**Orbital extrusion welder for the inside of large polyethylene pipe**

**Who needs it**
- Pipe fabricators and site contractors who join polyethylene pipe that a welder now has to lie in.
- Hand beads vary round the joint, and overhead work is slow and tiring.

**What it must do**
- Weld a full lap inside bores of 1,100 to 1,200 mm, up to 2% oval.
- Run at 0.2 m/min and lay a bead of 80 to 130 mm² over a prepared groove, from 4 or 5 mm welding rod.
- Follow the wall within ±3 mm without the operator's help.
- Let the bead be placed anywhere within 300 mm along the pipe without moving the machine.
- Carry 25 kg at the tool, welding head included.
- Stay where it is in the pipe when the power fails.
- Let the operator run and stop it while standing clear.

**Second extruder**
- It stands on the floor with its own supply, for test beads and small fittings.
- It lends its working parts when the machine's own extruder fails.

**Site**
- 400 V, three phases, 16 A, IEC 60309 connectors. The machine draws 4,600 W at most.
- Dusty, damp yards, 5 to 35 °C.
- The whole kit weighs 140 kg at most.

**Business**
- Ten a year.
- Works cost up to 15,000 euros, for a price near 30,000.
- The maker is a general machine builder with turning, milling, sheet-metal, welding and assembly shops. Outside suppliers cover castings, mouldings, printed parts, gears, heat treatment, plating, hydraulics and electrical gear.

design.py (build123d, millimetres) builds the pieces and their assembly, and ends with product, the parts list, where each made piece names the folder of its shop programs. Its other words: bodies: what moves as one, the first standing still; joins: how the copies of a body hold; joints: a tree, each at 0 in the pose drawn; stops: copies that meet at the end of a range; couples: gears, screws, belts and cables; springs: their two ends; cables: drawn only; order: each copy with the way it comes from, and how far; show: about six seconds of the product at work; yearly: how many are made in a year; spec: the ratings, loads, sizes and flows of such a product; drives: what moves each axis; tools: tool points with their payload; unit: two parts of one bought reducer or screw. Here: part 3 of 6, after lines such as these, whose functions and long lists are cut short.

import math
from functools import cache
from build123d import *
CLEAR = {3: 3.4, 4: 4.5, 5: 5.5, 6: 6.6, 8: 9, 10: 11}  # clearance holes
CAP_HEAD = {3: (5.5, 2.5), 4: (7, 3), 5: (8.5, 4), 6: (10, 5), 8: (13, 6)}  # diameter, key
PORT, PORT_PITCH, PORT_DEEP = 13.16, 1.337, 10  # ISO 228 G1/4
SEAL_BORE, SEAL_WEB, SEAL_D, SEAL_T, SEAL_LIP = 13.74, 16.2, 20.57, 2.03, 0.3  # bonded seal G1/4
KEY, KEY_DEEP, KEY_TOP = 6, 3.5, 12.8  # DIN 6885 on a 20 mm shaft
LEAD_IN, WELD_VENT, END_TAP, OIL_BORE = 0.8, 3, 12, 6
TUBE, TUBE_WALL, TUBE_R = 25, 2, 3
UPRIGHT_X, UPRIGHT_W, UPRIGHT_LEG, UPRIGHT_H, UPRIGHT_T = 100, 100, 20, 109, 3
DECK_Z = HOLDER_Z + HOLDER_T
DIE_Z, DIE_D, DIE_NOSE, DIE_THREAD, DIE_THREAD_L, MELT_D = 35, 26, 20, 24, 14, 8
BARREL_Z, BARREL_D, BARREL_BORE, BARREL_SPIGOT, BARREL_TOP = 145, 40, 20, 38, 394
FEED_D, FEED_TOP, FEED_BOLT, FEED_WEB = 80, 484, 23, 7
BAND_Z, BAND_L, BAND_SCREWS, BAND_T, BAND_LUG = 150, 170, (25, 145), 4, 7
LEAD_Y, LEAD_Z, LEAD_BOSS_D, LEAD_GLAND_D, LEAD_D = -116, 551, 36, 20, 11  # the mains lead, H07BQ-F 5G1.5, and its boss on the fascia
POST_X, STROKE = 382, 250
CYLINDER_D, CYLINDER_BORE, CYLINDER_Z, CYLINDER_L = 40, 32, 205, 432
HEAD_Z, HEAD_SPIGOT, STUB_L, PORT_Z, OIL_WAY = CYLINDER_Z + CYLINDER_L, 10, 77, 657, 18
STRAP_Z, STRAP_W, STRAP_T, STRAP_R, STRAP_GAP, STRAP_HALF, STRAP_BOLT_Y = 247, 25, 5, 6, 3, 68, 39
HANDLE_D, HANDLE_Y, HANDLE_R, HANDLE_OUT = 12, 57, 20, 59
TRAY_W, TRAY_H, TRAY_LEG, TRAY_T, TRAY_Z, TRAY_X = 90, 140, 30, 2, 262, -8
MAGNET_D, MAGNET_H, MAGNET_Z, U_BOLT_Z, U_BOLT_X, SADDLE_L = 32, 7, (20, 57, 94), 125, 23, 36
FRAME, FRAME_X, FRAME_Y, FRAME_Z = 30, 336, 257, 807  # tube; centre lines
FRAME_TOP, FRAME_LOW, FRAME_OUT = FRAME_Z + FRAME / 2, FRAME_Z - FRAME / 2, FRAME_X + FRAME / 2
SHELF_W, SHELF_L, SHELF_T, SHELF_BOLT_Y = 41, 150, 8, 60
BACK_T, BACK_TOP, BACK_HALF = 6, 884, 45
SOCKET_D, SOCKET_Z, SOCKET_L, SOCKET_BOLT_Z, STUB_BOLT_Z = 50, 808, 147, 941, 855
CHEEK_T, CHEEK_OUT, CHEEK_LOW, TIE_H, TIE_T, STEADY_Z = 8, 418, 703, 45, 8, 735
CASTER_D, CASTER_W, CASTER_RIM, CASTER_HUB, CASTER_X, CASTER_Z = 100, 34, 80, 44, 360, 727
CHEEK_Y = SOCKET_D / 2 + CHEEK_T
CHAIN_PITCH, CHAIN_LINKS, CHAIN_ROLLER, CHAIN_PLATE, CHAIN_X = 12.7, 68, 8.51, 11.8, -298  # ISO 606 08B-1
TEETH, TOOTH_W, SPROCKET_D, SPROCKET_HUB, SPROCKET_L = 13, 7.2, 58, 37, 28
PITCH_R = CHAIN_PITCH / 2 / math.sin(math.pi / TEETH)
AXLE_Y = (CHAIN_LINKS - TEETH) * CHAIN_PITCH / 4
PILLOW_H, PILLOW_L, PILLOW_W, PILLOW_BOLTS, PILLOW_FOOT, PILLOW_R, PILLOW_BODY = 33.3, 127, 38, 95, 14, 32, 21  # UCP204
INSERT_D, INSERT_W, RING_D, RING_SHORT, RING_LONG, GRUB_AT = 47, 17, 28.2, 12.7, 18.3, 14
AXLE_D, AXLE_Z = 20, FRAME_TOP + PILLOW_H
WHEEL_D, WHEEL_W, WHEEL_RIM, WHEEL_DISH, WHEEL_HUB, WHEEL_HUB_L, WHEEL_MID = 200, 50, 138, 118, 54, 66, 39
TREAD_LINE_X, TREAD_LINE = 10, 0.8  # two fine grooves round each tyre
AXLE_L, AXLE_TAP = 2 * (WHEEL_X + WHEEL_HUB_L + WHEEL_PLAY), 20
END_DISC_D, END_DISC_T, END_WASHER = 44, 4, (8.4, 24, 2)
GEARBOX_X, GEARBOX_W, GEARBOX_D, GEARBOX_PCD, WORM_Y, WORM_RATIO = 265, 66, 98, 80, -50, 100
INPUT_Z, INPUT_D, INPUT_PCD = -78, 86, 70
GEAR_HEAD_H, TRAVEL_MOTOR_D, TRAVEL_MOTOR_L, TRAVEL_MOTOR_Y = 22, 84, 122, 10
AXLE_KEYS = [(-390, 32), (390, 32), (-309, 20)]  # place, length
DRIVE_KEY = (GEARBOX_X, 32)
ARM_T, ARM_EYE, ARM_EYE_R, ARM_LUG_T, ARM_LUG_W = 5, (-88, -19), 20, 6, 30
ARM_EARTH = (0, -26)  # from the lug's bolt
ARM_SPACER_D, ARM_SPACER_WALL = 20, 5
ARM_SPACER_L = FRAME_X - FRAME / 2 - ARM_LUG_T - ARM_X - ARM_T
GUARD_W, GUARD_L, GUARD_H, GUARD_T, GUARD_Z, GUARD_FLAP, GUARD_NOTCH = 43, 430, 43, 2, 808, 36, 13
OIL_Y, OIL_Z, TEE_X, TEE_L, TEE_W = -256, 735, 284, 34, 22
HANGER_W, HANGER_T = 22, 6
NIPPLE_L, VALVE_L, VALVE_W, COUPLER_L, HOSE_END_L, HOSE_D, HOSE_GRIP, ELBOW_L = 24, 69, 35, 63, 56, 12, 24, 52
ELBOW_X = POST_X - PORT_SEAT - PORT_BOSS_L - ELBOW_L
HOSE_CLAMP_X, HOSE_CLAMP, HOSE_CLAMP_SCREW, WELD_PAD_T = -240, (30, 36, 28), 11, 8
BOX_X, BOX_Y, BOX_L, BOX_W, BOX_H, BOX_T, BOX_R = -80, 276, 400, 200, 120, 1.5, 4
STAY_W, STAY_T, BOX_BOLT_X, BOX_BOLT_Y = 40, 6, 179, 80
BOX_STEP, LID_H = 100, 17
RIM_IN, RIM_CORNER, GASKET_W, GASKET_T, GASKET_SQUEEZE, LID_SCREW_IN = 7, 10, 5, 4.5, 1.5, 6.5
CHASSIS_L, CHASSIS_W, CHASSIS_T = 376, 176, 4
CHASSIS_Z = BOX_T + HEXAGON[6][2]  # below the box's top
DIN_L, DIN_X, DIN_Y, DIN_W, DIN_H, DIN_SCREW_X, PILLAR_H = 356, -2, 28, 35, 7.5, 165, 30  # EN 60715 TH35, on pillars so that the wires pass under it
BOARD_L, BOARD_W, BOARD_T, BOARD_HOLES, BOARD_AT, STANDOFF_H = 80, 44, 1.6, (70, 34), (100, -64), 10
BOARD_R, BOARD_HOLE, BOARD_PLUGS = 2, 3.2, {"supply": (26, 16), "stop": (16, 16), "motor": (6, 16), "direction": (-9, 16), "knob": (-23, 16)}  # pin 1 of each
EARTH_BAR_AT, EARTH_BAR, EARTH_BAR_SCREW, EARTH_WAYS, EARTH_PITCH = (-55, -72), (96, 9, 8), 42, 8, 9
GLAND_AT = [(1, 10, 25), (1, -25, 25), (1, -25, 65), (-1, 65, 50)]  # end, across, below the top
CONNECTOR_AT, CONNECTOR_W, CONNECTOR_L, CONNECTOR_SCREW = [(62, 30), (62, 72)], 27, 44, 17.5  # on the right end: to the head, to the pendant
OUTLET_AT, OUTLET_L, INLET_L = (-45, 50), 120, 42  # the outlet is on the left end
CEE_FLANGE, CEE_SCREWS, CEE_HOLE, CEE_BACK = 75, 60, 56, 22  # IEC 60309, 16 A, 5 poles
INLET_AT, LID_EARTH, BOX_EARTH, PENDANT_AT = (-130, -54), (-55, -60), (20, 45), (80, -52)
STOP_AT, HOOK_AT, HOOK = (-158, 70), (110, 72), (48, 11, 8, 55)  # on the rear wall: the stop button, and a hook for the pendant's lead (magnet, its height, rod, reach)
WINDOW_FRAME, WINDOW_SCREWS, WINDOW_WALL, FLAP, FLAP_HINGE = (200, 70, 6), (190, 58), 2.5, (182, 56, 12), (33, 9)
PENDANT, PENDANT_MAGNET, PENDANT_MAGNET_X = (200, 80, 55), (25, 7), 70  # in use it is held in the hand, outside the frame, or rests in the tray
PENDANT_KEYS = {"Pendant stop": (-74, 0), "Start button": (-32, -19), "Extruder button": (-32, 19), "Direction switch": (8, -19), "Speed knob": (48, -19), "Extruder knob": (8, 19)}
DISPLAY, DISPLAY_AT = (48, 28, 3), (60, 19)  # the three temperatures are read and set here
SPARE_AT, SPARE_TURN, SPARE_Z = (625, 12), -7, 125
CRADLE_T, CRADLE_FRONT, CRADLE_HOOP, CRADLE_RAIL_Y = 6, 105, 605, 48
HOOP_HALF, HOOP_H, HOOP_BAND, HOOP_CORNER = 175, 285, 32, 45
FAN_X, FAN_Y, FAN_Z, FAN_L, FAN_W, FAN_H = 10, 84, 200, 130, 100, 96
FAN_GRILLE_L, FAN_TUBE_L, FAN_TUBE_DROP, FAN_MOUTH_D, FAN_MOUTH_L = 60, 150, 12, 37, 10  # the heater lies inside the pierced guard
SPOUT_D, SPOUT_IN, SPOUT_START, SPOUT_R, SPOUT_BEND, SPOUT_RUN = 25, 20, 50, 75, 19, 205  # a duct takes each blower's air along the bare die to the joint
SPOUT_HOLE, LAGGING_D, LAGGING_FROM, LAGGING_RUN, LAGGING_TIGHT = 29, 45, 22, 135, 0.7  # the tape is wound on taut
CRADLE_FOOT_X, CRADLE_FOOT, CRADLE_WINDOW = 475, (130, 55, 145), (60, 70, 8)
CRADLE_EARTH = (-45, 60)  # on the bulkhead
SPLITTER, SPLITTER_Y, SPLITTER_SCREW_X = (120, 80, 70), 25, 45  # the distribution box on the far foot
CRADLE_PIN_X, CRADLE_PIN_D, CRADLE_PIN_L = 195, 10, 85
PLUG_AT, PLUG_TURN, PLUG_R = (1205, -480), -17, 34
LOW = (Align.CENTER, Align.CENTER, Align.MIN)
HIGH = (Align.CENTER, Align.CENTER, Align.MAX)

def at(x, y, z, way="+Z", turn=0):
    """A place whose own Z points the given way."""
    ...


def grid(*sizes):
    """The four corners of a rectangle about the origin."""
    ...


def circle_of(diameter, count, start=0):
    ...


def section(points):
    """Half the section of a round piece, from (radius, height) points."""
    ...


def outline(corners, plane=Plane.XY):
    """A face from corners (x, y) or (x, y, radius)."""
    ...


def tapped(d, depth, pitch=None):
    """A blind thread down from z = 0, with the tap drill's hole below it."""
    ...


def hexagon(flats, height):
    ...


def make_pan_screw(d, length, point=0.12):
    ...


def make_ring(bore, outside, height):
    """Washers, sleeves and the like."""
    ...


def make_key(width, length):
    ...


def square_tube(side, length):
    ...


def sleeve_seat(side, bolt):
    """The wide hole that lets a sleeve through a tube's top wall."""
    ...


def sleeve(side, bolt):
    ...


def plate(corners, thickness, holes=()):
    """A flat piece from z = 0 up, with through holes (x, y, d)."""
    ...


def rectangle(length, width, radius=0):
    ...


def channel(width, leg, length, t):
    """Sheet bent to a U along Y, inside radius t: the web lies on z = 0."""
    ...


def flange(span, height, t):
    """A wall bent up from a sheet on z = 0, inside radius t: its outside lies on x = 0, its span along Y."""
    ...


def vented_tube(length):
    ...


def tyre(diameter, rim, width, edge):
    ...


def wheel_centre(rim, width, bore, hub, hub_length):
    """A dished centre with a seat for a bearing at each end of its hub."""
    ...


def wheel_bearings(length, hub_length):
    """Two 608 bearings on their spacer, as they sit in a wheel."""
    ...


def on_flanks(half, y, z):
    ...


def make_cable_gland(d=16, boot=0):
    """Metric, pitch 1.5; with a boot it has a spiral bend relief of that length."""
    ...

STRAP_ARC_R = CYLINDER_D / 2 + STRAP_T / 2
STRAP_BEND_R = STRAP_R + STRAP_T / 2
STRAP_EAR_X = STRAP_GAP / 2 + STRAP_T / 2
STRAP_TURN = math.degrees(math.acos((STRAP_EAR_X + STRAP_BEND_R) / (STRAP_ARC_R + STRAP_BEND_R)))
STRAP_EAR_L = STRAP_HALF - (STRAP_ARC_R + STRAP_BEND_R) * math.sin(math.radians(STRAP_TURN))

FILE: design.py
def make_half_strap():
    with BuildPart() as strap:
        with BuildLine() as path:
            ear = Line((STRAP_EAR_X, -STRAP_HALF), (STRAP_EAR_X, STRAP_EAR_L - STRAP_HALF))
            into = JernArc(ear @ 1, ear % 1, STRAP_BEND_R, -STRAP_TURN)
            arc = JernArc(into @ 1, into % 1, STRAP_ARC_R, 2 * STRAP_TURN)
            out = JernArc(arc @ 1, arc % 1, STRAP_BEND_R, -STRAP_TURN)
            Line(out @ 1, (STRAP_EAR_X, STRAP_HALF))
        with BuildSketch(Plane.XZ.offset(STRAP_HALF)):
            with Locations((STRAP_EAR_X, 0)):
                Rectangle(STRAP_T, STRAP_W)
        sweep(path=path.wire())
        with Locations(*[at(0, y, 0, "+X") for y in (-STRAP_BOLT_Y, STRAP_BOLT_Y)]):
            Hole(CLEAR[8] / 2)
    return strap.part


def make_loop_handle():
    with BuildPart() as handle:
        with BuildLine() as path:
            FilletPolyline((0, -HANDLE_Y), (HANDLE_OUT, -HANDLE_Y), (HANDLE_OUT, HANDLE_Y), (0, HANDLE_Y), radius=HANDLE_R)
        with BuildSketch(Plane.YZ):
            with Locations((-HANDLE_Y, 0)):
                Circle(HANDLE_D / 2)
        sweep(path=path.wire())
    return handle.part


TRAY_HOLES = [(0, z - TRAY_H / 2, CLEAR[4]) for z in MAGNET_Z] + [(s * U_BOLT_X - TRAY_X, U_BOLT_Z - TRAY_H / 2, CLEAR[6]) for s in (-1, 1)]


def make_pendant_tray():
    with BuildPart() as tray:
        add(channel(TRAY_W, TRAY_LEG, TRAY_H, TRAY_T))
        for x, y, d in TRAY_HOLES:
            with Locations((x, y)):
                Hole(d / 2)
    return tray.part


def make_tray_saddle():
    return square_tube(TUBE, SADDLE_L)


U_BOLT_END = -CYLINDER_D / 2 - TUBE - TRAY_T - 9


def make_u_bolt():
    with BuildPart() as bolt:
        with BuildLine() as path:
            Line((-U_BOLT_X, U_BOLT_END), (-U_BOLT_X, 0))
            ThreePointArc((-U_BOLT_X, 0), (0, U_BOLT_X), (U_BOLT_X, 0))
            Line((U_BOLT_X, 0), (U_BOLT_X, U_BOLT_END))
        with BuildSketch(Plane.XZ.offset(-U_BOLT_END)):
            with Locations((-U_BOLT_X, 0)):
                Circle(3)
        sweep(path=path.wire())
    return bolt.part


def make_pot_magnet():
    r = MAGNET_D / 2
    with BuildPart() as magnet:
        revolve(section([(0, -8), (2, -8), (2, 0), (r, 0), (r, MAGNET_H), (r - 2, MAGNET_H), (r - 2, MAGNET_H - 1), (r - 4, MAGNET_H - 1), (r - 4, MAGNET_H),
                         (4, MAGNET_H), (2, MAGNET_H - 2), (0, MAGNET_H - 2)]), Axis.Z)
    return magnet.part


# ======== Upper frame and post brackets

PILLOW_BOLT_Y = [s * AXLE_Y + d for s in (-1, 1) for d in (-PILLOW_BOLTS / 2, PILLOW_BOLTS / 2)]
SIDE_TUBE_HOLES = [(y, CLEAR[10]) for y in PILLOW_BOLT_Y] + [(y, CLEAR[8]) for y in (-SHELF_BOLT_Y, SHELF_BOLT_Y)]


def mitred_tube(length, holes=()):
    """Length on the centre line; +X is the long side."""
    with BuildPart() as tube:
        add(square_tube(FRAME, length + 2 * FRAME))
        extrude(outline([(-FRAME, FRAME - length / 2), (FRAME, -FRAME - length / 2), (FRAME, FRAME + length / 2), (-FRAME, length / 2 - FRAME)]), amount=FRAME, both=True, mode=Mode.INTERSECT)
        for y, d in holes:
            with Locations((0, y, 0)):
                Hole(d / 2)
    return tube.part


def make_frame_side():
    with BuildPart() as side:
        add(mitred_tube(2 * FRAME_Y, SIDE_TUBE_HOLES))
        with Locations(*[at(0, y, 0, "-Z") for y in PILLOW_BOLT_Y]):
            add(sleeve_seat(FRAME, 10), mode=Mode.SUBTRACT)
        with Locations((0, -SHELF_BOLT_Y), (0, SHELF_BOLT_Y)):
            add(sleeve_seat(FRAME, 8), mode=Mode.SUBTRACT)
    return side.part


def make_frame_sleeve():
    return sleeve(FRAME, 10)


def make_shelf_sleeve():
    return sleeve(FRAME, 8)


def make_frame_end():
    return mitred_tube(2 * FRAME_X)


def make_box_stay():
    return plate(rectangle(STAY_W, BOX_W, 3), STAY_T, [(0, y, CLEAR[6]) for y in (-BOX_BOLT_Y, BOX_BOLT_Y)])


def make_arm_lug():
    """Drawn about its bolt."""
    h, low = ARM_LUG_W / 2, FRAME_Z - 8 - AXLE_Z - ARM_EYE[1]
    return plate([(-h, low), (h, low), (h, h, 12), (-h, h, 12)], ARM_LUG_T, [(0, 0, CLEAR[8]), (*ARM_EARTH, 4)])


def make_tee_hanger():
    """Drawn about its screw."""
    h, top = HANGER_W / 2, FRAME_LOW - OIL_Z
    return plate([(-h, -h, 4), (h, -h, 4), (h, top), (-h, top)], HANGER_T, [(0, 0, CLEAR[6])])


def make_weld_pad():
    return plate(rectangle(HOSE_CLAMP[0], HOSE_CLAMP[1], 2), WELD_PAD_T, [(0, y, 6) for y in (-HOSE_CLAMP_SCREW, HOSE_CLAMP_SCREW)])


def make_chain_guard():
    """Its floor starts at the frame, on x = 0."""
    t = GUARD_T
    with BuildPart() as guard:
        Box(GUARD_W - 2 * t, GUARD_L - 4 * t, t, align=(Align.MIN, Align.CENTER, Align.MIN))
        with Locations((GUARD_W, 0, 0)):
            add(flange(GUARD_L - 4 * t, GUARD_H, t))
        for s in (-1, 1):
            with Locations(at(GUARD_W - 2 * t - (GUARD_FLAP - 2 * t) / 2, s * GUARD_L / 2, 0, turn=90 * s)):
                add(flange(GUARD_FLAP - 2 * t, GUARD_H, t))
        with Locations(*[at(GUARD_W, y, AXLE_Z - GUARD_Z, "+X") for y in (-AXLE_Y, AXLE_Y)]):
            Hole(GUARD_NOTCH, depth=2 * t)
    return guard.part


def make_bracket_shelf():
    return plate(rectangle(SHELF_W, SHELF_L), SHELF_T, [(SHELF_W / 2 - FRAME / 2, y, CLEAR[8]) for y in (-SHELF_BOLT_Y, SHELF_BOLT_Y)])


def make_bracket_back():
    h, top = SHELF_L / 2, BACK_TOP - FRAME_LOW + SHELF_T
    return plate([(-h, 0), (h, 0), (h, top - 55, 6), (BACK_HALF, top, 6), (-BACK_HALF, top, 6), (-h, top - 55, 6)], BACK_T)


def make_bracket_cheek():
    """Drawn about the bolt through the cylinder's stub."""
    back, shelf, out, low = FRAME_OUT + BACK_T - POST_X, FRAME_LOW - SHELF_T - STUB_BOLT_Z, CHEEK_OUT - POST_X, CHEEK_LOW - STUB_BOLT_Z
    inner = CASTER_X - 20 - POST_X
    corners = [(back, 22), (back, shelf), (inner, shelf), (inner, low, 12), (out, low), (out, low + TIE_H), (16, -28), (16, 22, 12)]
    return plate(corners, CHEEK_T, [(0, 0, CLEAR[10]), (CASTER_X - POST_X, CASTER_Z - STUB_BOLT_Z, CLEAR[8])])


def make_bracket_tie():
    return plate(rectangle(2 * CHEEK_Y, TIE_H), TIE_T, [(0, STEADY_Z - CHEEK_LOW - TIE_H / 2, 8)])


def socket_profile():
    r, b = SOCKET_D / 2, CYLINDER_BORE / 2
    return [(r, 0), (r, SOCKET_L), (b + 1.5, SOCKET_L), (b, SOCKET_L - 1.5), (b, LEAD_IN), (b + LEAD_IN, 0)]


def make_post_socket():
    """Takes the cylinder's stub from below; its top is open, with a spare cross bolt."""
    with BuildPart() as socket:
        revolve(section(socket_profile()), Axis.Z)
        with Locations(at(0, 0, SOCKET_BOLT_Z - SOCKET_Z, "+X"), at(0, 0, STUB_BOLT_Z - SOCKET_Z, "+Y")):
            Hole(CLEAR[10] / 2)
    return socket.part


def make_transport_tread():
    return tyre(CASTER_D, CASTER_RIM, CASTER_W, 6)


def make_transport_centre():
    return wheel_centre(CASTER_RIM, CASTER_W, 16, 32, CASTER_HUB - 6)


def make_transport_bearings():
    return wheel_bearings(CASTER_HUB, CASTER_HUB - 6)


# ======== Axles and travel drive; what turns is drawn along Z with its keyway toward -X


def key_seat(z):
    return at(KEY_DEEP - AXLE_D / 2, 0, z, "-X")


def axle(keys):
    r, h = AXLE_D / 2, AXLE_L / 2
    with BuildPart() as shaft:
        revolve(section([(0, -h), (r - LEAD_IN, -h), (r, LEAD_IN - h), (r, h - LEAD_IN), (r - LEAD_IN, h), (0, h)]), Axis.Z)
        with Locations(at(0, 0, h), at(0, 0, -h, "-Z")):
            add(tapped(8, AXLE_TAP), mode=Mode.SUBTRACT)
        for z, length in keys:
            with Locations(key_seat(z)):
                add(make_key(KEY, length), mode=Mode.SUBTRACT)
    return shaft.part


def make_front_axle():
    return axle(AXLE_KEYS)


def make_rear_axle():
    return axle([*AXLE_KEYS, DRIVE_KEY])


def keyed_bore():
    with BuildPart() as bore:
        Cylinder(AXLE_D / 2, 4 * WHEEL_HUB_L)
        Box(KEY_TOP, KEY, 4 * WHEEL_HUB_L, align=(Align.MAX, Align.CENTER, Align.CENTER))
    return bore.part


def make_wheel_tyre():
    r, rim, h = WHEEL_D / 2, WHEEL_RIM / 2, WHEEL_W / 2
    with BuildPart() as tread:
        revolve(outline([(rim, -h), (r - 14, -h, 10), (r, 5 - h, 4), (r, h - 5, 4), (r - 14, h, 10), (rim, h)], Plane.XZ), Axis.Z)
        with Locations(*[(0, 0, z - TREAD_LINE / 2) for z in (-TREAD_LINE_X, TREAD_LINE_X)]):
            add(make_ring(WHEEL_D - 2 * TREAD_LINE, WHEEL_D + 2, TREAD_LINE), mode=Mode.SUBTRACT)
    return tread.part


def make_wheel_centre():
    rim, dish, hub, h = WHEEL_RIM / 2, WHEEL_DISH / 2, WHEEL_HUB / 2, WHEEL_W / 2
    inner, outer = -WHEEL_MID, WHEEL_HUB_L - WHEEL_MID
    with BuildPart() as centre:
        revolve(outline([(0, inner), (RING_D / 2, inner), (RING_D / 2, inner + 2), (hub - 2, inner + 2), (hub, -8, 4), (dish - 3, -8, 3), (dish, -h), (rim, -h), (rim, h), (dish, h),
                         (dish - 3, 0, 3), (hub + 1, 0, 4), (hub - 1, outer, 2), (0, outer)], Plane.XZ), Axis.Z)
        add(keyed_bore(), mode=Mode.SUBTRACT)
    return centre.part


def make_end_disc():
    return make_ring(CLEAR[8], END_DISC_D, END_DISC_T)


NIPPLE_LEAN = 40


def grease_nipple():
    with BuildPart() as nipple:
        revolve(section([(0, 0), (2.2, 0), (2.2, 2), (3.2, 3.5), (2, 6), (0, 6)]), Axis.Z)
    return nipple.part


def make_pillow_housing():
    """The shaft lies along Y, at PILLOW_H above the foot."""
    with BuildPart() as housing:
        with BuildSketch():
            RectangleRounded(PILLOW_L, PILLOW_W, 10)
        extrude(amount=PILLOW_FOOT)
        fillet(housing.edges().group_by(Axis.Z)[-1], 2)
        with BuildSketch(Plane.XZ):
            with Locations((0, PILLOW_H)):
                Circle(PILLOW_R)
            Polygon((-1.12 * PILLOW_R, 7), (1.12 * PILLOW_R, 7), (PILLOW_R, PILLOW_H), (-PILLOW_R, PILLOW_H), align=None)
        extrude(amount=PILLOW_BODY / 2, both=True)
        with Locations(Pos(0, 0, PILLOW_H) * Rot(0, NIPPLE_LEAN, 0)):
            Cylinder(4, PILLOW_R + 2, align=LOW)
        with Locations(Pos(0, 0, PILLOW_H) * Rot(0, NIPPLE_LEAN, 0) * Pos(0, 0, PILLOW_R + 2)):
            add(grease_nipple())
        with Locations((0, 0, PILLOW_H)):
            Sphere(INSERT_D / 2 + 0.02, mode=Mode.SUBTRACT)
        with BuildSketch():
            with Locations((-PILLOW_BOLTS / 2, 0), (PILLOW_BOLTS / 2, 0)):
                SlotOverall(18, 13)
        extrude(amount=PILLOW_FOOT, mode=Mode.SUBTRACT)
    return housing.part


def make_nipple_cap():
    with BuildPart() as cap:
        Cylinder(4.5, 8, align=LOW)
        fillet(cap.edges().sort_by(Axis.Z)[-1], 2)
        add(grease_nipple(), mode=Mode.SUBTRACT)
    return cap.part


def make_pillow_outer_ring():
    with BuildPart() as ring:
        Sphere(INSERT_D / 2)
        Cylinder(INSERT_D, INSERT_W, mode=Mode.INTERSECT)
        Hole(RING_D / 2 + 0.05)
        with Locations((0, 0, -INSERT_W / 2), (0, 0, INSERT_W / 2)):
            Cylinder(19.5, 2.4, mode=Mode.SUBTRACT)  # the seals lie a little deep
    return ring.part


def make_pillow_inner_ring():
    with BuildPart() as ring:
        with Locations((0, 0, -RING_SHORT)):
            add(make_ring(AXLE_D, RING_D, RING_SHORT + RING_LONG))
        with Locations(*[Rot(0, 0, turn) * at(0, 0, GRUB_AT, "-X") for turn in (-60, 60)]):
            Cylinder(3, RING_D, align=LOW, mode=Mode.SUBTRACT)
    return ring.part


SPROCKET_SCREW_Z = -14


def make_sprocket():
    seat, tip, t = 0.51 * CHAIN_ROLLER, SPROCKET_D / 2, TOOTH_W / 2
    with BuildPart() as sprocket:
        revolve(section([(0, t), (tip - 6, t), (tip, t - 1.6), (tip, 1.6 - t), (tip - 6, -t), (SPROCKET_HUB / 2, -t), (SPROCKET_HUB / 2, t - SPROCKET_L), (0, t - SPROCKET_L)]), Axis.Z)
        with BuildSketch():
            with PolarLocations(PITCH_R, TEETH, start_angle=180):
                Circle(seat)
                Polygon((-1.8, -3.9), (5, -7), (5, 7), (-1.8, 3.9), align=None)
        extrude(amount=t, both=True, mode=Mode.SUBTRACT)
        add(keyed_bore(), mode=Mode.SUBTRACT)
        with Locations(at(0, 0, SPROCKET_SCREW_Z, "-X")):
            Cylinder(3, SPROCKET_HUB, align=LOW, mode=Mode.SUBTRACT)
    return sprocket.part


def chain_pins():
    """Round the loop from the top of the front sprocket; X is the robot's Y."""
    run, wrap = (CHAIN_LINKS - TEETH) / 2, TEETH / 2
    half = [Vector(k * CHAIN_PITCH - AXLE_Y, PITCH_R) if k < run else Vector(AXLE_Y, 0) + Vector(0, PITCH_R).rotate(Axis.Z, (run - k) * 360 / TEETH) for k in range(round(run + wrap))]
    return half + [-pin for pin in half]


def chain_link(inside, outside, core):
    with BuildPart() as link:
        with BuildSketch():
            SlotCenterToCenter(CHAIN_PITCH, CHAIN_PLATE - (core < CHAIN_ROLLER))
        extrude(amount=outside / 2, both=True)
        Box(3 * CHAIN_PITCH, 2 * CHAIN_PLATE, inside, mode=Mode.SUBTRACT)
        with Locations((-CHAIN_PITCH / 2, 0), (CHAIN_PITCH / 2, 0)):
            Cylinder(core / 2, 17 if core < CHAIN_ROLLER else inside)
    return link.part


def make_chain():
    pins = chain_pins()
    places = [Location((p + q) / 2, (0, 0, math.degrees(math.atan2(q.Y - p.Y, q.X - p.X)))) for p, q in zip(pins, pins[1:] + pins[:1])]
    with BuildPart() as chain:
        with Locations(*places[::2]):
            add(chain_link(7.75, 11.3, CHAIN_ROLLER))
        with Locations(*places[1::2]):
            add(chain_link(11.5, 14.5, 4.45))
    return chain.part


# The worm gearbox and its motor are drawn about the rear axle, as they hang.

ARM_SCREWS = circle_of(GEARBOX_PCD, 4, 45)
INPUT_SCREWS = [(x, y + WORM_Y) for x, y in circle_of(INPUT_PCD, 4)[::2]] + [(0, WORM_Y - INPUT_PCD / 2)]
WORM_TOP, WORM_BEARING_Z = 40, (22, -40)


def make_gearbox_case():
    r, h = GEARBOX_D / 2, GEARBOX_W / 2
    with BuildPart() as case:
        with Locations(at(0, 0, 0, "+X")):
            add(revolve(section([(0, -h), (r - 1, -h), (r, 1 - h), (r, 7 - h), (r - 3, 9 - h), (r - 3, h - 9), (r, h - 7), (r, h - 1), (r - 1, h), (0, h)]), Axis.Z, mode=Mode.PRIVATE))
        with Locations((0, WORM_Y, 0)):
            add(revolve(section([(0, WORM_TOP - 12), (20, WORM_TOP - 12), (20, -46), (26, INPUT_Z + 14), (26, INPUT_Z + 7), (INPUT_D / 2, INPUT_Z + 7), (INPUT_D / 2, INPUT_Z), (0, INPUT_Z)]), Axis.Z, mode=Mode.PRIVATE))
        with BuildSketch(Plane.XY.offset(WORM_TOP)):
            with Locations((0, WORM_Y)):
                RectangleRounded(43, 43, 4)
        extrude(amount=-14)
        with Locations((0, -12, 25)):
            Box(30, 40, 23, align=LOW)
        with Locations((0, -8, 48)):
            Cylinder(6, 4, align=LOW)  # oil plug
        with Locations(at(0, 0, 0, "+X")):
            Cylinder(42, 26, mode=Mode.SUBTRACT)
            Cylinder(27.5, 52, mode=Mode.SUBTRACT)
            Hole(23.5)
        with Locations((0, WORM_Y, 0)):
            Hole(14)
        with Locations((0, WORM_Y, WORM_TOP)):
            Cylinder(17, 4, align=HIGH, mode=Mode.SUBTRACT)
        with Locations(*[at(s * h, y, z, way) for s, way in ((1, "+X"), (-1, "-X")) for y, z in circle_of(GEARBOX_PCD, 12, 15)]):
            Cylinder(3, 10, align=HIGH, mode=Mode.SUBTRACT)
        with Locations(*[(x, y, INPUT_Z) for x, y in INPUT_SCREWS]):
            Hole(CLEAR[6] / 2, depth=8)
    return case.part


def make_worm_wheel():
    h = GEARBOX_W / 2
    with BuildPart() as wheel:
        revolve(section([(0, -h - 10), (14.97, -h - 10), (14.97, -12.9), (19, -12.9), (19, -10), (40, -10), (40, 10), (19, 10), (19, 12.9), (14.97, 12.9), (14.97, h), (0, h)]), Axis.Z)
        add(keyed_bore(), mode=Mode.SUBTRACT)
        with Locations(at(0, 0, -h - 5, "+Y")):
            Cylinder(2.5, 20, align=LOW, mode=Mode.SUBTRACT)
    return wheel.part


def make_worm():
    top, low = WORM_BEARING_Z
    with BuildPart() as worm:
        revolve(section([(0, top + 8), (5.97, top + 8), (5.97, top - 0.1), (8, top - 0.1), (8, 16), (9.8, 15), (9.8, -15), (8, -16), (8, low + 8.1), (5.97, low + 8.1), (5.97, low - 0.1),
                         (10, low - 0.1), (10, INPUT_Z + 2), (5.5, INPUT_Z + 2), (5.5, INPUT_Z + 26), (0, INPUT_Z + 26)]), Axis.Z)
        with Locations((5.5, 0, INPUT_Z)):
            Box(3.6, 4, 26, align=LOW, mode=Mode.SUBTRACT)
    return worm.part


def make_worm_cap():
    with BuildPart() as cap:
        revolve(section([(0, 0), (17, 0), (17, 4), (12, 4), (11, 3), (0, 3)]), Axis.Z)
    return cap.part


def make_gear_head():
    """Its flange lies on z = 0, about the gearbox's axes."""
    with BuildPart() as head:
        extrude(outline([(-45, WORM_Y - 44, 14), (43, WORM_Y - 44, 14), (43, TRAVEL_MOTOR_Y + 48, 14), (-45, TRAVEL_MOTOR_Y + 48, 14)]), amount=GEAR_HEAD_H, dir=(0, 0, -1))
        with Locations(*INPUT_SCREWS):
            Cylinder(3, 12, align=HIGH, mode=Mode.SUBTRACT)
        with Locations((0, WORM_Y, -5)):
            Cylinder(27, 12, align=HIGH, mode=Mode.SUBTRACT)
        with Locations((0, WORM_Y, 0)):
            Cylinder(5.55, 6, align=HIGH, mode=Mode.SUBTRACT)
    return head.part


def make_travel_motor_shaft():
    with BuildPart() as shaft:
        revolve(section([(0, -16.9), (26, -16.9), (26, -5.1), (5.5, -5.1), (5.5, 24), (0, 24)]), Axis.Z)
        with Locations((5.2, 0, 4)):
            Box(3.6, 4, 18, align=LOW)
    return shaft.part


def make_travel_motor():
    r = TRAVEL_MOTOR_D / 2
    with BuildPart() as motor:
        revolve(outline([(0, 0), (r + 1, 0), (r + 1, -14), (r, -14), (r, 22 - TRAVEL_MOTOR_L), (r + 1, 22 - TRAVEL_MOTOR_L), (r + 1, -TRAVEL_MOTOR_L, 8), (0, -TRAVEL_MOTOR_L)], Plane.XZ), Axis.Z)
        with Locations((0, 0, -TRAVEL_MOTOR_L)):
            Hole(4.2, depth=12)  # the lead goes in here
    return motor.part


def make_torque_arm():
    """X is the robot's Y; drawn about the axle."""
    with BuildPart() as arm:
        reach, lean = math.hypot(*ARM_EYE), math.degrees(math.atan2(ARM_EYE[1], ARM_EYE[0]))
        big = GEARBOX_D / 2 + 2
        flank = math.degrees(math.acos((big - ARM_EYE_R) / reach))
        ends = [(Vector(big, 0).rotate(Axis.Z, lean + s * flank), Vector(*ARM_EYE) + Vector(ARM_EYE_R, 0).rotate(Axis.Z, lean + s * flank)) for s in (-1, 1)]
        with BuildSketch():
            Circle(big)
            with Locations(ARM_EYE):
                Circle(ARM_EYE_R)
            Polygon(*ends[0], *reversed(ends[1]), align=None)
            Circle(24, mode=Mode.SUBTRACT)
            with Locations(*ARM_SCREWS):
                Circle(CLEAR[6] / 2, mode=Mode.SUBTRACT)
            with Locations(ARM_EYE):
                Circle(CLEAR[8] / 2, mode=Mode.SUBTRACT)
        extrude(amount=ARM_T)
    return arm.part


def make_arm_spacer():
    return make_ring(ARM_SPACER_D - 2 * ARM_SPACER_WALL, ARM_SPACER_D, ARM_SPACER_L)


# ======== Oil line: each male fitting is drawn along Z from the face of its port, with room for its seal


@cache
def make_seal_ring():
    return make_ring(SEAL_WEB, SEAL_D, SEAL_T)


@cache
def make_seal_lip():
    r, w = SEAL_BORE / 2, SEAL_WEB / 2
    with BuildPart() as lip:
        revolve(section([(r, 0.3 * SEAL_T), (r + 0.3, -SEAL_LIP), (r + 0.6, -SEAL_LIP), (w, 0), (w, SEAL_T), (r + 0.6, SEAL_T + SEAL_LIP), (r + 0.3, SEAL_T + SEAL_LIP), (r, 0.7 * SEAL_T)]), Axis.Z)
    return lip.part


def make_tee():
    """Its run lies along X, its branch along +Y."""
    with BuildPart() as tee:
        Box(TEE_L, TEE_W, TEE_W)
        with Locations(at(0, 0, 0, "+Y")):
            Cylinder(TEE_W / 2 - 0.25, TEE_L / 2, align=LOW)
        with Locations(at(TEE_L / 2, 0, 0, "+X"), at(-TEE_L / 2, 0, 0, "-X"), at(0, TEE_L / 2, 0, "+Y")):
            Cylinder(PORT / 2, PORT_DEEP + 0.4, align=HIGH, mode=Mode.SUBTRACT)
            Cylinder(OIL_BORE / 2, TEE_L / 2, align=HIGH, mode=Mode.SUBTRACT)
        with Locations(at(0, -TEE_W / 2, 0, "-Y")):
            Cylinder(3, 6.5, align=HIGH, mode=Mode.SUBTRACT)
    return tee.part


def make_nipple():
    with BuildPart() as nipple:
        with Locations((0, 0, -PORT_DEEP)):
            Cylinder(PORT / 2, NIPPLE_L + 2 * PORT_DEEP, align=LOW)
        with Locations((0, 0, SEAL_T)):
            add(hexagon(19, 7))
        with Locations((0, 0, NIPPLE_L - SEAL_T - 11)):
            add(hexagon(22, 11))
        Hole(OIL_BORE / 2)
    return nipple.part


def make_valve_body():
    """Its spindle points to -X."""
    with BuildPart() as body:
        with Locations((0, 0, VALVE_L / 2)):
            Box(VALVE_W, VALVE_W - 5, VALVE_L - 26)
        chamfer(body.edges().filter_by(Axis.Z), 2)
        add(hexagon(24, VALVE_L))
        Hole(OIL_BORE / 2)
        with Locations(at(0, 0, 0, "-Z"), at(0, 0, VALVE_L)):
            Cylinder(PORT / 2, PORT_DEEP + 1, align=HIGH, mode=Mode.SUBTRACT)
        with Locations((0, 0, VALVE_L / 2)):
            Sphere(8.05, mode=Mode.SUBTRACT)
        with Locations(at(0, 0, VALVE_L / 2, "-X")):
            Cylinder(4.05, VALVE_W, align=LOW, mode=Mode.SUBTRACT)
    return body.part


def make_valve_lever():
    """Ball, spindle along Z and a cranked lever along X."""
    top = VALVE_W / 2 + 0.5
    with BuildPart() as lever:
        Sphere(8)
        Cylinder(4, top + 12, align=LOW)
        with Locations((0, 0, top)):
            Cylinder(11, 8, align=LOW)
        extrude(outline([(0, top + 2), (20, top + 2), (46, top + 24), (116, top + 40, 2), (115, top + 46, 2), (43, top + 30), (18, top + 8), (0, top + 8)], Plane.XZ), amount=6, both=True)
        with Locations(at(0, 0, 0, "+X")):
            Hole(OIL_BORE / 2, depth=10)
    return lever.part


def make_quick_coupler():
    """ISO 7241-A socket."""
    with BuildPart() as coupler:
        add(hexagon(24, 22))
        revolve(section([(0, 22), (11.5, 22), (11.5, 38), (14, 38), (14, 45), (13, 46), (14, 47), (14, 51), (13, 52), (14, 53), (14, COUPLER_L - 1), (13, COUPLER_L), (0, COUPLER_L)]), Axis.Z)
        Hole(OIL_BORE / 2)
        Cylinder(PORT / 2, PORT_DEEP + 1, align=LOW, mode=Mode.SUBTRACT)
        with Locations((0, 0, COUPLER_L)):
            Cylinder(8.6, 20, align=HIGH, mode=Mode.SUBTRACT)
    return coupler.part


def make_hose_end():
    with BuildPart() as end:
        with Locations((0, 0, SEAL_T)):
            Cylinder(PORT / 2, PORT_DEEP + SEAL_T, align=HIGH)
            Cylinder(7, 26, align=LOW)
            add(hexagon(19, 6))
        with Locations((0, 0, 10)):
            add(hexagon(19, 13))
        with Locations((0, 0, 26)):
            Cylinder(9, HOSE_END_L - 26, align=LOW)  # crimped ferrule
        Hole(OIL_BORE / 2)
        with Locations((0, 0, HOSE_END_L)):
            Cylinder(HOSE_D / 2, HOSE_GRIP, align=HIGH, mode=Mode.SUBTRACT)
    return end.part


def hose(first, corners, last, radius):
    """Drawn where it lies, between two hose ends; it fills the socket of each."""
    start, end = [Plane(place).offset(HOSE_END_L - HOSE_GRIP) for place in (first, last)]
    with BuildPart() as line:
        with BuildLine() as path:
            FilletPolyline(start.origin, *corners, end.origin, radius=radius)
        with BuildSketch(start):
            Circle(HOSE_D / 2)
            Circle(OIL_BORE / 2, mode=Mode.SUBTRACT)
        sweep(path=path.wire())
    return line.part


def make_left_hose():
    clamped = FRAME_LOW - WELD_PAD_T - HOSE_CLAMP[2] / 2
    return hose(HOSE_ENDS[0], [(80, OIL_Y, OIL_Z), (-110, OIL_Y, clamped), (-318, OIL_Y, clamped), (-345, -182, 712), (-ELBOW_X, -116, PORT_Z)], HOSE_ENDS[3], 50)


def make_right_hose():
    return hose(HOSE_ENDS[1], [(TEE_X, -40, OIL_Z), (264, -60, 868), (250, 36, 868), (ELBOW_X, 0, 770)], HOSE_ENDS[2], 40)

def make_port_elbow():
    """Its outlet points to +X."""
    with BuildPart() as elbow:
        with Locations((0, 0, SEAL_T)):
            Cylinder(PORT / 2, PORT_DEEP + SEAL_T, align=HIGH)
            Cylinder(7.5, ELBOW_L - SEAL_T, align=LOW)
            add(hexagon(19, 8))
            with Locations((0, 0, 9)):
                add(hexagon(19, 12))  # swivel nut: the elbow is pointed at its hose, and then locked
        with Locations((2, 0, ELBOW_L)):
            Box(TEE_W + 4, TEE_W, TEE_W)
        with Locations((0, 0, ELBOW_L + 2)):
            Cylinder(OIL_BORE / 2, ELBOW_L + 2 * PORT_DEEP, align=HIGH, mode=Mode.SUBTRACT)
        with Locations(at(TEE_W / 2 + 4, 0, ELBOW_L, "+X")):
            Cylinder(PORT / 2, PORT_DEEP + 3, align=HIGH, mode=Mode.SUBTRACT)
    return elbow.part


def make_hose_clamp():
    """DIN 3015 clamp body; it hangs from z = 0."""
    with BuildPart() as clamp:
        with BuildSketch():
            RectangleRounded(HOSE_CLAMP[0], HOSE_CLAMP[1], 6)
        extrude(amount=-HOSE_CLAMP[2])
        with Locations(at(0, 0, -HOSE_CLAMP[2] / 2, "+X")):
            Hole(HOSE_D / 2)
        with Locations((0, -HOSE_CLAMP_SCREW), (0, HOSE_CLAMP_SCREW)):
            Hole(CLEAR[6] / 2)
    return clamp.part


# ======== Control box: it hangs by its floor, so its own Z points down and its own Y to the front

BOX_BOLTS = grid(2 * BOX_BOLT_X, 2 * BOX_BOLT_Y)
LID_SCREWS = grid(BOX_L - 2 * LID_SCREW_IN, BOX_W - 2 * LID_SCREW_IN)
OUTLET_SCREWS = grid(CEE_SCREWS, CEE_SCREWS)
OPERATOR_D, OPERATOR_L, LID_UNDER, PILLAR_TOP = 22, 14, BOX_H - BOX_T, CHASSIS_Z + CHASSIS_T + PILLAR_H
GLAND_SEATS = [at(end * BOX_L / 2, y, z, "+X" if end > 0 else "-X") for end, y, z in GLAND_AT]
CONNECTOR_SEATS = [at(BOX_L / 2, y, z, "+X", 90) for y, z in CONNECTOR_AT]
OUTLET_SEAT, BOX_STUD = at(-BOX_L / 2, *OUTLET_AT, "-X"), at(BOX_EARTH[0], -BOX_W / 2, BOX_EARTH[1], "-Y")
STOP_SEAT, HOOK_SEAT = [at(x, -BOX_W / 2, z, "-Y") for x, z in (STOP_AT, HOOK_AT)]

# Name: width, height, terminals in a row, rating and grams, in their order on the rail; the first three stand under the flap.
DIN_MODULES = {
    "Main breaker": (72, 72, 4, "isolating residual-current breaker 400 V 16 A 30 mA, 3 poles and neutral", 480),
    "Heat controller": (72, 72, 12, "three-zone temperature controller 230 V with RS-485 port for a remote display, thermocouple inputs, fused outputs and ready contact with soak timer", 260),
    "Extruder controller": (36, 72, 9, "phase-angle speed controller 230 V 8 A with isolated input for a 10k potentiometer, soft start, current limit, enable input and latching start and stop", 190),
    "Contactor": (36, 68, 6, "modular contactor 400 V 25 A, 4 poles, coil 24 V with suppressor", 230),
    "Safety relay": (22.5, 76, 5, "emergency stop relay 24 V with start input, contacts 6 A", 150),
    "Air relay": (18, 76, 2, "solid-state relay 230 V 20 A with heat sink", 160),
    "Barrel relay": (18, 76, 2, "solid-state relay 230 V 20 A with heat sink", 160),
    "Power supply": (70, 62, 6, "power supply 230 V to 24 V 100 W, fused and current-limited", 270),
}
MODULE_HALF, MODULE_NOSE, MODULE_STEP, MODULE_ENTRY = 43, 45, 18, 28  # DIN 43880; the wires go in this far below the front
DIN_WIDTHS = [size[0] for size in DIN_MODULES.values()]
WINDOW_MODULES, DIN_GAP = 3, WINDOW_WALL + 1.5  # the gap lets the window's collar down
DIN_FROM, WINDOW_L = DIN_X - (sum(DIN_WIDTHS) + DIN_GAP) / 2, sum(DIN_WIDTHS[:WINDOW_MODULES])
WINDOW_AT = (DIN_FROM + WINDOW_L / 2, DIN_Y)
WINDOW_HOLE = (WINDOW_L + 1 + 2 * WINDOW_WALL, MODULE_NOSE + 1 + 2 * WINDOW_WALL)


def din_x(name):
    k = list(DIN_MODULES).index(name)
    return DIN_FROM + sum(DIN_WIDTHS[:k]) + DIN_WIDTHS[k] / 2 + DIN_GAP * (k >= WINDOW_MODULES)


def rim_plan(z, inset=0.0):
    """The sealing rim runs inside the lid's four screws."""
    x, y, c = BOX_L / 2 - RIM_IN - inset, BOX_W / 2 - RIM_IN - inset, RIM_CORNER - 0.6 * inset
    half = [(x - c, -y), (x, c - y), (x, y - c), (x - c, y)]
    return outline(half + [(-u, -v) for u, v in half], Plane.XY.offset(z))


def make_control_box():
    """Its corners are welded and ground; the holes are cut to order."""
    rim_top = LID_UNDER - GASKET_T + GASKET_SQUEEZE
    with BuildPart() as box:
        add(plate(rectangle(BOX_L, BOX_W, BOX_R), BOX_STEP))
        extrude(rim_plan(BOX_STEP), amount=rim_top - BOX_STEP, dir=(0, 0, 1))
        with Locations((0, 0, BOX_T)):
            add(plate(rectangle(BOX_L - 2 * BOX_T, BOX_W - 2 * BOX_T, BOX_R - BOX_T), BOX_STEP - 2 * BOX_T), mode=Mode.SUBTRACT)
        extrude(rim_plan(BOX_STEP - BOX_T, BOX_T), amount=BOX_H, dir=(0, 0, 1), mode=Mode.SUBTRACT)
        with Locations(*[(x, y, LID_UNDER) for x, y in LID_SCREWS]):
            Cylinder(4.5, LID_UNDER - BOX_STEP, align=HIGH)
            add(tapped(4, END_TAP), mode=Mode.SUBTRACT)
        holes = [*[(Pos(x, y), CLEAR[6]) for x, y in BOX_BOLTS], *[(seat, 16.2) for seat in GLAND_SEATS], (BOX_STUD, CLEAR[4]), (STOP_SEAT, OPERATOR_D + 0.3),
                 (OUTLET_SEAT, CEE_HOLE), *[(OUTLET_SEAT * Pos(x, y), 2.8) for x, y in OUTLET_SCREWS],
                 *[(seat, CONNECTOR_W - 5) for seat in CONNECTOR_SEATS], *[(seat * Pos(x, 0), 2.3) for seat in CONNECTOR_SEATS for x in (-CONNECTOR_SCREW, CONNECTOR_SCREW)]]
        for place, d in holes:
            with Locations(place):
                Cylinder(d / 2, 2 * BOX_T, mode=Mode.SUBTRACT)
    return box.part


def make_box_lid():
    """Drawn in its place on the box."""
    holes = [*[(x, y, CLEAR[4]) for x, y in (*LID_SCREWS, LID_EARTH)], (*INLET_AT, CEE_HOLE),
             *[(INLET_AT[0] + x, INLET_AT[1] + y, 2.8) for x, y in OUTLET_SCREWS], *[(WINDOW_AT[0] + x, WINDOW_AT[1] + y, 2.8) for x, y in grid(*WINDOW_SCREWS)]]
    with BuildPart() as lid:
        with Locations((0, 0, BOX_H - LID_H)):
            add(plate(rectangle(BOX_L, BOX_W, BOX_R), LID_H, holes))
            add(plate(rectangle(BOX_L - 2 * BOX_T, BOX_W - 2 * BOX_T, BOX_R - BOX_T), LID_H - BOX_T), mode=Mode.SUBTRACT)
        with Locations((*WINDOW_AT, BOX_H)):
            Box(WINDOW_HOLE[0] + 0.5, WINDOW_HOLE[1] + 0.5, 2 * BOX_T, mode=Mode.SUBTRACT)
    return lid.part


def make_box_gasket():
    with BuildPart() as gasket:
        extrude(rim_plan(LID_UNDER, (BOX_T - GASKET_W) / 2), amount=GASKET_T, dir=(0, 0, -1))
        extrude(rim_plan(LID_UNDER, (BOX_T + GASKET_W) / 2), amount=GASKET_T, dir=(0, 0, -1), mode=Mode.SUBTRACT)
    return gasket.part


FLAP_PIN = at(0, *FLAP_HINGE, "-X")


def make_window_frame():
    """It lies on z = 0; its collar goes down to the modules' shoulders and keeps fingers from their terminals."""
    length, width, t = WINDOW_FRAME
    collar = BOX_H - PILLAR_TOP - DIN_MODULES["Main breaker"][1] + MODULE_STEP - 0.5
    with BuildPart() as frame:
        add(plate(rectangle(length, width, 4), t, [(x, y, 3.8) for x, y in grid(*WINDOW_SCREWS)]))
        Box(*WINDOW_HOLE, collar, align=HIGH)
        Box(WINDOW_L + 1, MODULE_NOSE + 1, 3 * collar, mode=Mode.SUBTRACT)
        with Locations(FLAP_PIN):
            Cylinder(1.5, FLAP[0] - 14)
        with Locations(*[(s * (FLAP[0] / 2 - 8), FLAP_HINGE[0] - 0.5, t) for s in (-1, 1)]):
            Box(5.6, 5, FLAP_HINGE[1] - t + 2.5, align=LOW)
    return frame.part


def make_window_flap():
    length, width, height = FLAP
    with BuildPart() as flap:
        with Locations((0, 0, WINDOW_FRAME[2])):
            add(plate(rectangle(length + 3, width, 3), height))
            add(plate(rectangle(length - 1, width - 4, 1), height - 2), mode=Mode.SUBTRACT)
        with Locations((0, width / 2, FLAP_HINGE[1])):
            Box(length - 22, FLAP_HINGE[0] - width / 2, 3, align=(Align.CENTER, Align.MIN, Align.CENTER))
        with Locations(FLAP_PIN):
            Cylinder(2.8, length - 22)
            Cylinder(1.6, length, mode=Mode.SUBTRACT)
    return flap.part


BOARD_SCREWS = grid(*BOARD_HOLES)
PILLAR_TAPS = [(DIN_X + k * DIN_SCREW_X, DIN_Y) for k in (-1, 0, 1)]
EARTH_BAR_TAPS = [(EARTH_BAR_AT[0] + s * EARTH_BAR_SCREW, EARTH_BAR_AT[1]) for s in (-1, 1)]
STANDOFF_TAPS = [(BOARD_AT[0] + x, BOARD_AT[1] + y) for x, y in BOARD_SCREWS]


def make_chassis_plate():
    holes = [(x, y, d) for places, d in ((BOX_BOLTS, CLEAR[6]), (PILLAR_TAPS + EARTH_BAR_TAPS, 4), (STANDOFF_TAPS, 3)) for x, y in places]
    return plate(rectangle(CHASSIS_L, CHASSIS_W, 8), CHASSIS_T, holes)


def make_din_rail():
    with BuildPart() as rail:
        Box(DIN_L, 27, DIN_H, align=LOW)
        with Locations((0, 0, DIN_H)):
            Box(DIN_L, DIN_W, 1, align=HIGH)
        with Locations((0, 0, 1)):
            Box(DIN_L, 25, DIN_H, align=LOW, mode=Mode.SUBTRACT)
        with GridLocations(DIN_SCREW_X, 1, len(PILLAR_TAPS), 1):
            Hole(CLEAR[4] / 2)
    return rail.part


def module_entry(width, height, ways, row, k):
    """Where a wire goes into a module; row 1 is the front row of its terminals, -1 the rear one."""
    return at((k + 0.5 - ways / 2) * width / ways, row * (MODULE_HALF - 4), height - MODULE_ENTRY, "+Y" if row > 0 else "-Y")


def make_din_module(width, height, ways):
    """DIN 43880 outline, with a row of terminals under each shoulder."""
    h, n, shoulder = MODULE_HALF, MODULE_NOSE / 2, height - MODULE_STEP
    with BuildPart() as module:
        extrude(outline([(-h, 3), (h, 3), (h, shoulder), (n, shoulder), (n, height), (-n, height), (-n, shoulder), (-h, shoulder)], Plane.YZ), amount=width / 2 - 0.2, both=True)
        with Locations((0, 0, DIN_H)):
            Box(width, DIN_W + 0.1, 1.05, align=HIGH, mode=Mode.SUBTRACT)
            Box(width, DIN_W - 1.2, DIN_H, align=HIGH, mode=Mode.SUBTRACT)  # leaves a catch on each side
        with Locations((0, 0, shoulder)):
            with GridLocations(width / ways, h + n, ways, 2):
                Cylinder(1.7, 5, align=HIGH, mode=Mode.SUBTRACT)
        with Locations(*[module_entry(width, height, ways, row, k) for row in (-1, 1) for k in range(ways)]):
            Cylinder(1.7, 5, align=LOW, mode=Mode.SUBTRACT)
    return module.part


@cache
def make_standoff(d, height):
    with BuildPart() as standoff:
        add(hexagon(CAP_HEAD[d][0], height))
        Cylinder(d / 2, 6, align=HIGH)
        with Locations((0, 0, height)):
            Cylinder(d / 2, 7, align=HIGH, mode=Mode.SUBTRACT)
    return standoff.part


EARTH_ENTRIES = [at((k + 0.5 - EARTH_WAYS / 2) * EARTH_PITCH, 0, EARTH_BAR[2] / 2, "+Y") for k in range(EARTH_WAYS)]


def make_earth_bar():
    with BuildPart() as bar:
        add(plate(rectangle(*EARTH_BAR[:2]), EARTH_BAR[2], [(s * EARTH_BAR_SCREW, 0, CLEAR[4]) for s in (-1, 1)]))
        with Locations((0, 0, EARTH_BAR[2])):
            with GridLocations(EARTH_PITCH, 1, EARTH_WAYS, 1):
                Cylinder(3, 3, align=LOW)  # a screw for each wire
        with Locations(*EARTH_ENTRIES):
            Cylinder(2, EARTH_BAR[1], align=LOW, mode=Mode.SUBTRACT)
    return bar.part


def make_drive_board():
    return plate(rectangle(BOARD_L, BOARD_W, BOARD_R), BOARD_T, [(x, y, BOARD_HOLE) for x, y in BOARD_SCREWS])


def make_panel_connector(length):
    """IEC 60309 flange, 16 A, 5 poles; with a length over 100 it has its plug in it."""
    with BuildPart() as connector:
        with BuildSketch():
            RectangleRounded(CEE_FLANGE, CEE_FLANGE, 6)
        extrude(amount=4)
        Cylinder(CEE_HOLE / 2 - 1, CEE_BACK, align=HIGH)
        Cylinder(32 if length > 100 else 28, INLET_L, align=LOW)
        if length > 100:
            revolve(section([(0, INLET_L), (PLUG_R, INLET_L), (PLUG_R, 52), (27, 54), (25, length - 30), (16, length - 18), (15, length), (0, length)]), Axis.Z)
        with Locations((0, 0, length)):
            Hole(LEAD_D / 2 + 0.2 if length > 100 else 25, depth=30)
        with Locations(*OUTLET_SCREWS):
            Hole(1.9)
    return connector.part


def make_lead_connector():
    """Housing, locking lever and hood; its flange lies on z = 0."""
    w = CONNECTOR_W
    with BuildPart() as connector:
        add(plate(rectangle(2 * CONNECTOR_SCREW + 8, w + 1, 3), 3, [(s * CONNECTOR_SCREW, 0, 3.2) for s in (-1, 1)]))
        add(plate(rectangle(w, w, 3), CONNECTOR_L))
        chamfer(connector.edges().group_by(Axis.Z)[-1], 2)
        with Locations((0, 0, 15)):
            add(plate(rectangle(w + 1.5, w + 5, 2), 8))
        with Locations((0, 0, CONNECTOR_L)):
            add(hexagon(20, 12))
        with Locations((0, 0, CONNECTOR_L + 12)):
            Hole(4.7, depth=20)
    return connector.part


def make_panel_operator(head, barrel=0):
    """A 22 mm operator on a wall that lies below z = 0; a one-piece operator has its contacts in its barrel."""
    with BuildPart() as operator:
        Cylinder(14.5, 10, align=LOW)
        Cylinder(OPERATOR_D / 2, OPERATOR_L, align=HIGH)
        if barrel:
            Cylinder(10, barrel, align=HIGH)
        if head == "mushroom":
            revolve(outline([(0, 10), (9, 10), (9, 18), (20, 20), (20, 32, 7), (0, 32)], Plane.XZ), Axis.Z)
        elif head == "button":
            Cylinder(11, 14, align=LOW)
        elif head == "twin button":
            with GridLocations(14, 1, 2, 1):
                Box(9, 16, 14, align=LOW)
        elif head == "lever":
            Box(7, 27, 26, align=LOW)
        else:
            Cone(12, 10, 26, align=LOW)
    return operator.part


PENDANT_GLAND = at(PENDANT[0] / 2, 0, PENDANT[2] / 2, "+X")
PENDANT_SEATS = [Pos(x, y, PENDANT[2]) for x, y in (*PENDANT_KEYS.values(), DISPLAY_AT)]


def make_pendant_case():
    with BuildPart() as case:
        add(plate(rectangle(*PENDANT[:2], 8), PENDANT[2]))
        fillet(case.edges().group_by(Axis.Z)[-1], 3)
        with Locations(PENDANT_GLAND):
            add(make_cable_gland())
        with GridLocations(2 * PENDANT_MAGNET_X, 1, 2, 1):
            add(make_pendant_magnet(), mode=Mode.SUBTRACT)
        with Locations(*PENDANT_SEATS):
            Hole(OPERATOR_D / 2, depth=OPERATOR_L + 3)
    return case.part


def make_heat_display():
    length, width, t = DISPLAY
    with BuildPart() as display:
        add(plate(rectangle(length, width, 2), t))
        Cylinder(OPERATOR_D / 2, OPERATOR_L, align=HIGH)
        with Locations((0, width / 6, t)):
            Box(length - 8, width / 2, 1, mode=Mode.SUBTRACT)
        with Locations((0, -0.3 * width, t)):
            with GridLocations(10, 1, 4, 1):
                Box(7, 4, 2)
    return display.part


def make_lead_hook():
    """Its magnet lies on z = 0, and its tip points to -Y."""
    pot, height, rod, reach = HOOK
    with BuildPart() as hook:
        with BuildLine(Plane.YZ) as path:
            FilletPolyline((0, 0), (0, reach), (-30, reach), radius=1.5 * rod)
        with BuildSketch():
            Circle(rod / 2)
        sweep(path=path.wire())
        Cylinder(pot / 2, height, align=LOW)
    return hook.part


def make_pendant_magnet():
    with BuildPart() as magnet:
        Cylinder(PENDANT_MAGNET[0] / 2, PENDANT_MAGNET[1], align=LOW)
    return magnet.part


@cache
def make_lock_nut(d):
    with BuildPart() as nut:
        add(hexagon(d + 6, 5))
        Hole(d / 2)
    return nut.part


def make_cable_clip():
    with BuildPart() as clip:
        Box(20, 20, 2, align=LOW)
        with Locations(at(0, 0, 7, "+X")):
            Cylinder(6, 5)
            Hole(4.2, depth=4)
    return clip.part


LAMP_NECK_D, LAMP_GRIP, LAMP_RIBS, LAMP_RIB = 10, 9, 64, 0.7
LAMP_FERRULE_D, LAMP_FERRULE = 14, 0.1  # its share of the neck's length
LAMP_AT = (190, FRAME_Y - FRAME / 2, FRAME_Z)
LAMP_NECK = [(-35, -22, -7), (-80, -36, -2), (-170, -82, -18), (-240, -128, -66), (-272, -146, -116)]
LAMP_HEAD = Plane(LAMP_NECK[-1], x_dir=(0.94, 0, -0.33), z_dir=(-0.33, 0, -0.94)).location


def make_lamp_foot():
    """A switchable magnet, on the frame's rear tube."""
    with BuildPart() as foot:
        with Locations((0, -19, -5)):
            Box(70, 38, 32)
        with Locations(at(0, -28, -21, "-Z")):
            Hole(2.6, depth=8)  # the lead goes in here
        with Locations(at(*LAMP_NECK[0], "+X")):
            Cylinder(LAMP_NECK_D / 2, LAMP_GRIP, align=LOW, mode=Mode.SUBTRACT)
        with Locations(at(-27, -38, 3, "-Y")):
            add(make_pan_screw(3, 6))
    return foot.part


def make_lamp_neck():
    with BuildLine() as line:
        Spline(*LAMP_NECK, tangents=((-1, 0, 0), Plane(LAMP_HEAD).z_dir))
    with BuildPart() as neck:
        for k in range(2 * LAMP_RIBS + 1):
            share = k / (2 * LAMP_RIBS)
            with BuildSketch(Plane(line.line @ share, x_dir=(line.line % share).cross(Vector(0, 1, 0)), z_dir=line.line % share)):
                flare = (share - 1) / LAMP_FERRULE + 1
                Circle(LAMP_NECK_D / 2 + (flare * (LAMP_FERRULE_D - LAMP_NECK_D) / 2 if flare > 0 else -LAMP_RIB * (k % 2)))
        loft(ruled=True)
        with Locations(at(*LAMP_NECK[0], "+X"), LAMP_HEAD):
            Cylinder(LAMP_NECK_D / 2, LAMP_GRIP, align=LOW)
    return neck.part


def make_lamp_head():
    with BuildPart() as head:
        with Locations((0, 5, 10)):
            Box(8, 50, 68, align=LOW)
        fillet(head.edges().filter_by(Axis.X), 4)
        Cylinder(LAMP_FERRULE_D / 2, 14, align=LOW)
        with Locations(*on_flanks(4, 5, 20)):
            add(make_pan_screw(3, 3))
        Cylinder(LAMP_NECK_D / 2, LAMP_GRIP, align=LOW, mode=Mode.SUBTRACT)
    return head.part


# ======== Second extruder and its cradle; the plates are drawn across it, from the floor
# It shares barrel, screw and drive with the welding head

CRADLE_MID = DECK_Z - DIE_Z - CRADLE_T  # the bulkhead that carries the feed housing
CRADLE_FRONT_L, CRADLE_REAR_L = CRADLE_MID - CRADLE_FRONT - CRADLE_T, CRADLE_HOOP - CRADLE_MID - CRADLE_T
FAN_SCREWS = [(s * FAN_Y + d, HOOP_H - HOOP_BAND / 2) for s in (-1, 1) for d in (-25, 25)]
FAN_MOUTH = FAN_X - FAN_L / 2 - FAN_GRILLE_L - FAN_TUBE_L - FAN_MOUTH_L  # from the hoop
FAN_SET_SCREW = Pos(FAN_MOUTH + FAN_MOUTH_L / 2, 0, FAN_MOUTH_D / 2 - FAN_TUBE_DROP)
# A duct starts in its blower, runs down its own Z and leans along its own Y, toward the barrel.
SPOUTS = [at(CRADLE_HOOP + FAN_MOUTH + SPOUT_IN, s * FAN_Y, FAN_Z - FAN_TUBE_DROP, "+X", -90 - s * math.degrees(math.atan2(FAN_Y, FAN_Z - FAN_TUBE_DROP - SPARE_Z))) for s in (-1, 1)]
SPOUT_KNEE = Pos(0, SPOUT_R, -SPOUT_START) * Rot(SPOUT_BEND, 0, 0) * Pos(0, -SPOUT_R)  # where its long run starts
JACKET, JACKET_L = at(CRADLE_FRONT + CRADLE_T, 0, SPARE_Z, "+X"), BAND_Z + BAND_L - DIE_Z - CRADLE_FRONT - CRADLE_T


def cradle_plate(half, holes):
    return plate([(-half, 0), (half, 0), (half, SPARE_Z + 45, 8), (-half, SPARE_Z + 45, 8)], CRADLE_T, [(0, SPARE_Z, BARREL_D + 2), *holes])


def make_cradle_front():
    """A key reaches the feed housing's screws through the ducts' holes and the two below them."""
    crossings = [Plane.YZ.offset(CRADLE_FRONT + CRADLE_T / 2).intersect(Axis(spout * SPOUT_KNEE)) for spout in SPOUTS]
    return cradle_plate(CRADLE_RAIL_Y + TUBE / 2 + 5, [*[(p.Y, p.Z, SPOUT_HOLE) for p in crossings], *[(s * FEED_BOLT, SPARE_Z - FEED_BOLT, CLEAR[10]) for s in (-1, 1)]])


def make_cradle_bulkhead():
    return cradle_plate(CRADLE_RAIL_Y + TUBE / 2 + 5, [(*CRADLE_EARTH, 4), *[(x, y + SPARE_Z, CLEAR[6]) for x, y in grid(2 * FEED_BOLT, 2 * FEED_BOLT)]])


def make_cradle_hoop():
    def frame(inset):
        h, top, c = HOOP_HALF - inset, HOOP_H - inset, HOOP_CORNER - 0.6 * inset
        return [(-h, inset), (h, inset), (h, top - c), (h - c, top), (c - h, top), (-h, top - c)]
    with BuildPart() as hoop:
        add(plate(frame(0), CRADLE_T, [(x, y, CLEAR[6]) for x, y in FAN_SCREWS]))
        extrude(outline(frame(HOOP_BAND)), amount=CRADLE_T, dir=(0, 0, 1), mode=Mode.SUBTRACT)
    return hoop.part


def make_cradle_front_tube():
    return vented_tube(CRADLE_FRONT_L)


def make_cradle_rear_tube():
    return vented_tube(CRADLE_REAR_L)


CRADLE_FOOT_HOLES = [(s * SPLITTER_SCREW_X, -SPLITTER_Y, CLEAR[4]) for s in (-1, 1)]


def make_cradle_foot():
    with BuildPart() as foot:
        add(channel(*CRADLE_FOOT, UPRIGHT_T))
        with BuildSketch():
            RectangleRounded(*CRADLE_WINDOW)
        extrude(amount=UPRIGHT_T, mode=Mode.SUBTRACT)
        for x, y, d in CRADLE_FOOT_HOLES:
            with Locations((x, y)):
                Hole(d / 2)
    return foot.part


def make_cradle_pin():
    with BuildPart() as pin:
        Cylinder(CRADLE_PIN_D / 2, CRADLE_PIN_L, align=LOW)
    return pin.part


# Mains and drive at the rear; jacket, two blowers, earth and the die's thermocouple at the front.
SPLITTER_GLANDS = [*[at(SPLITTER[0] / 2, y, 35, "+X") for y in (10, -22)], *[at(-SPLITTER[0] / 2, y, z, "-X") for y, z in ((-18, 50), (18, 50), (18, 20), (-18, 20), (0, 35))]]
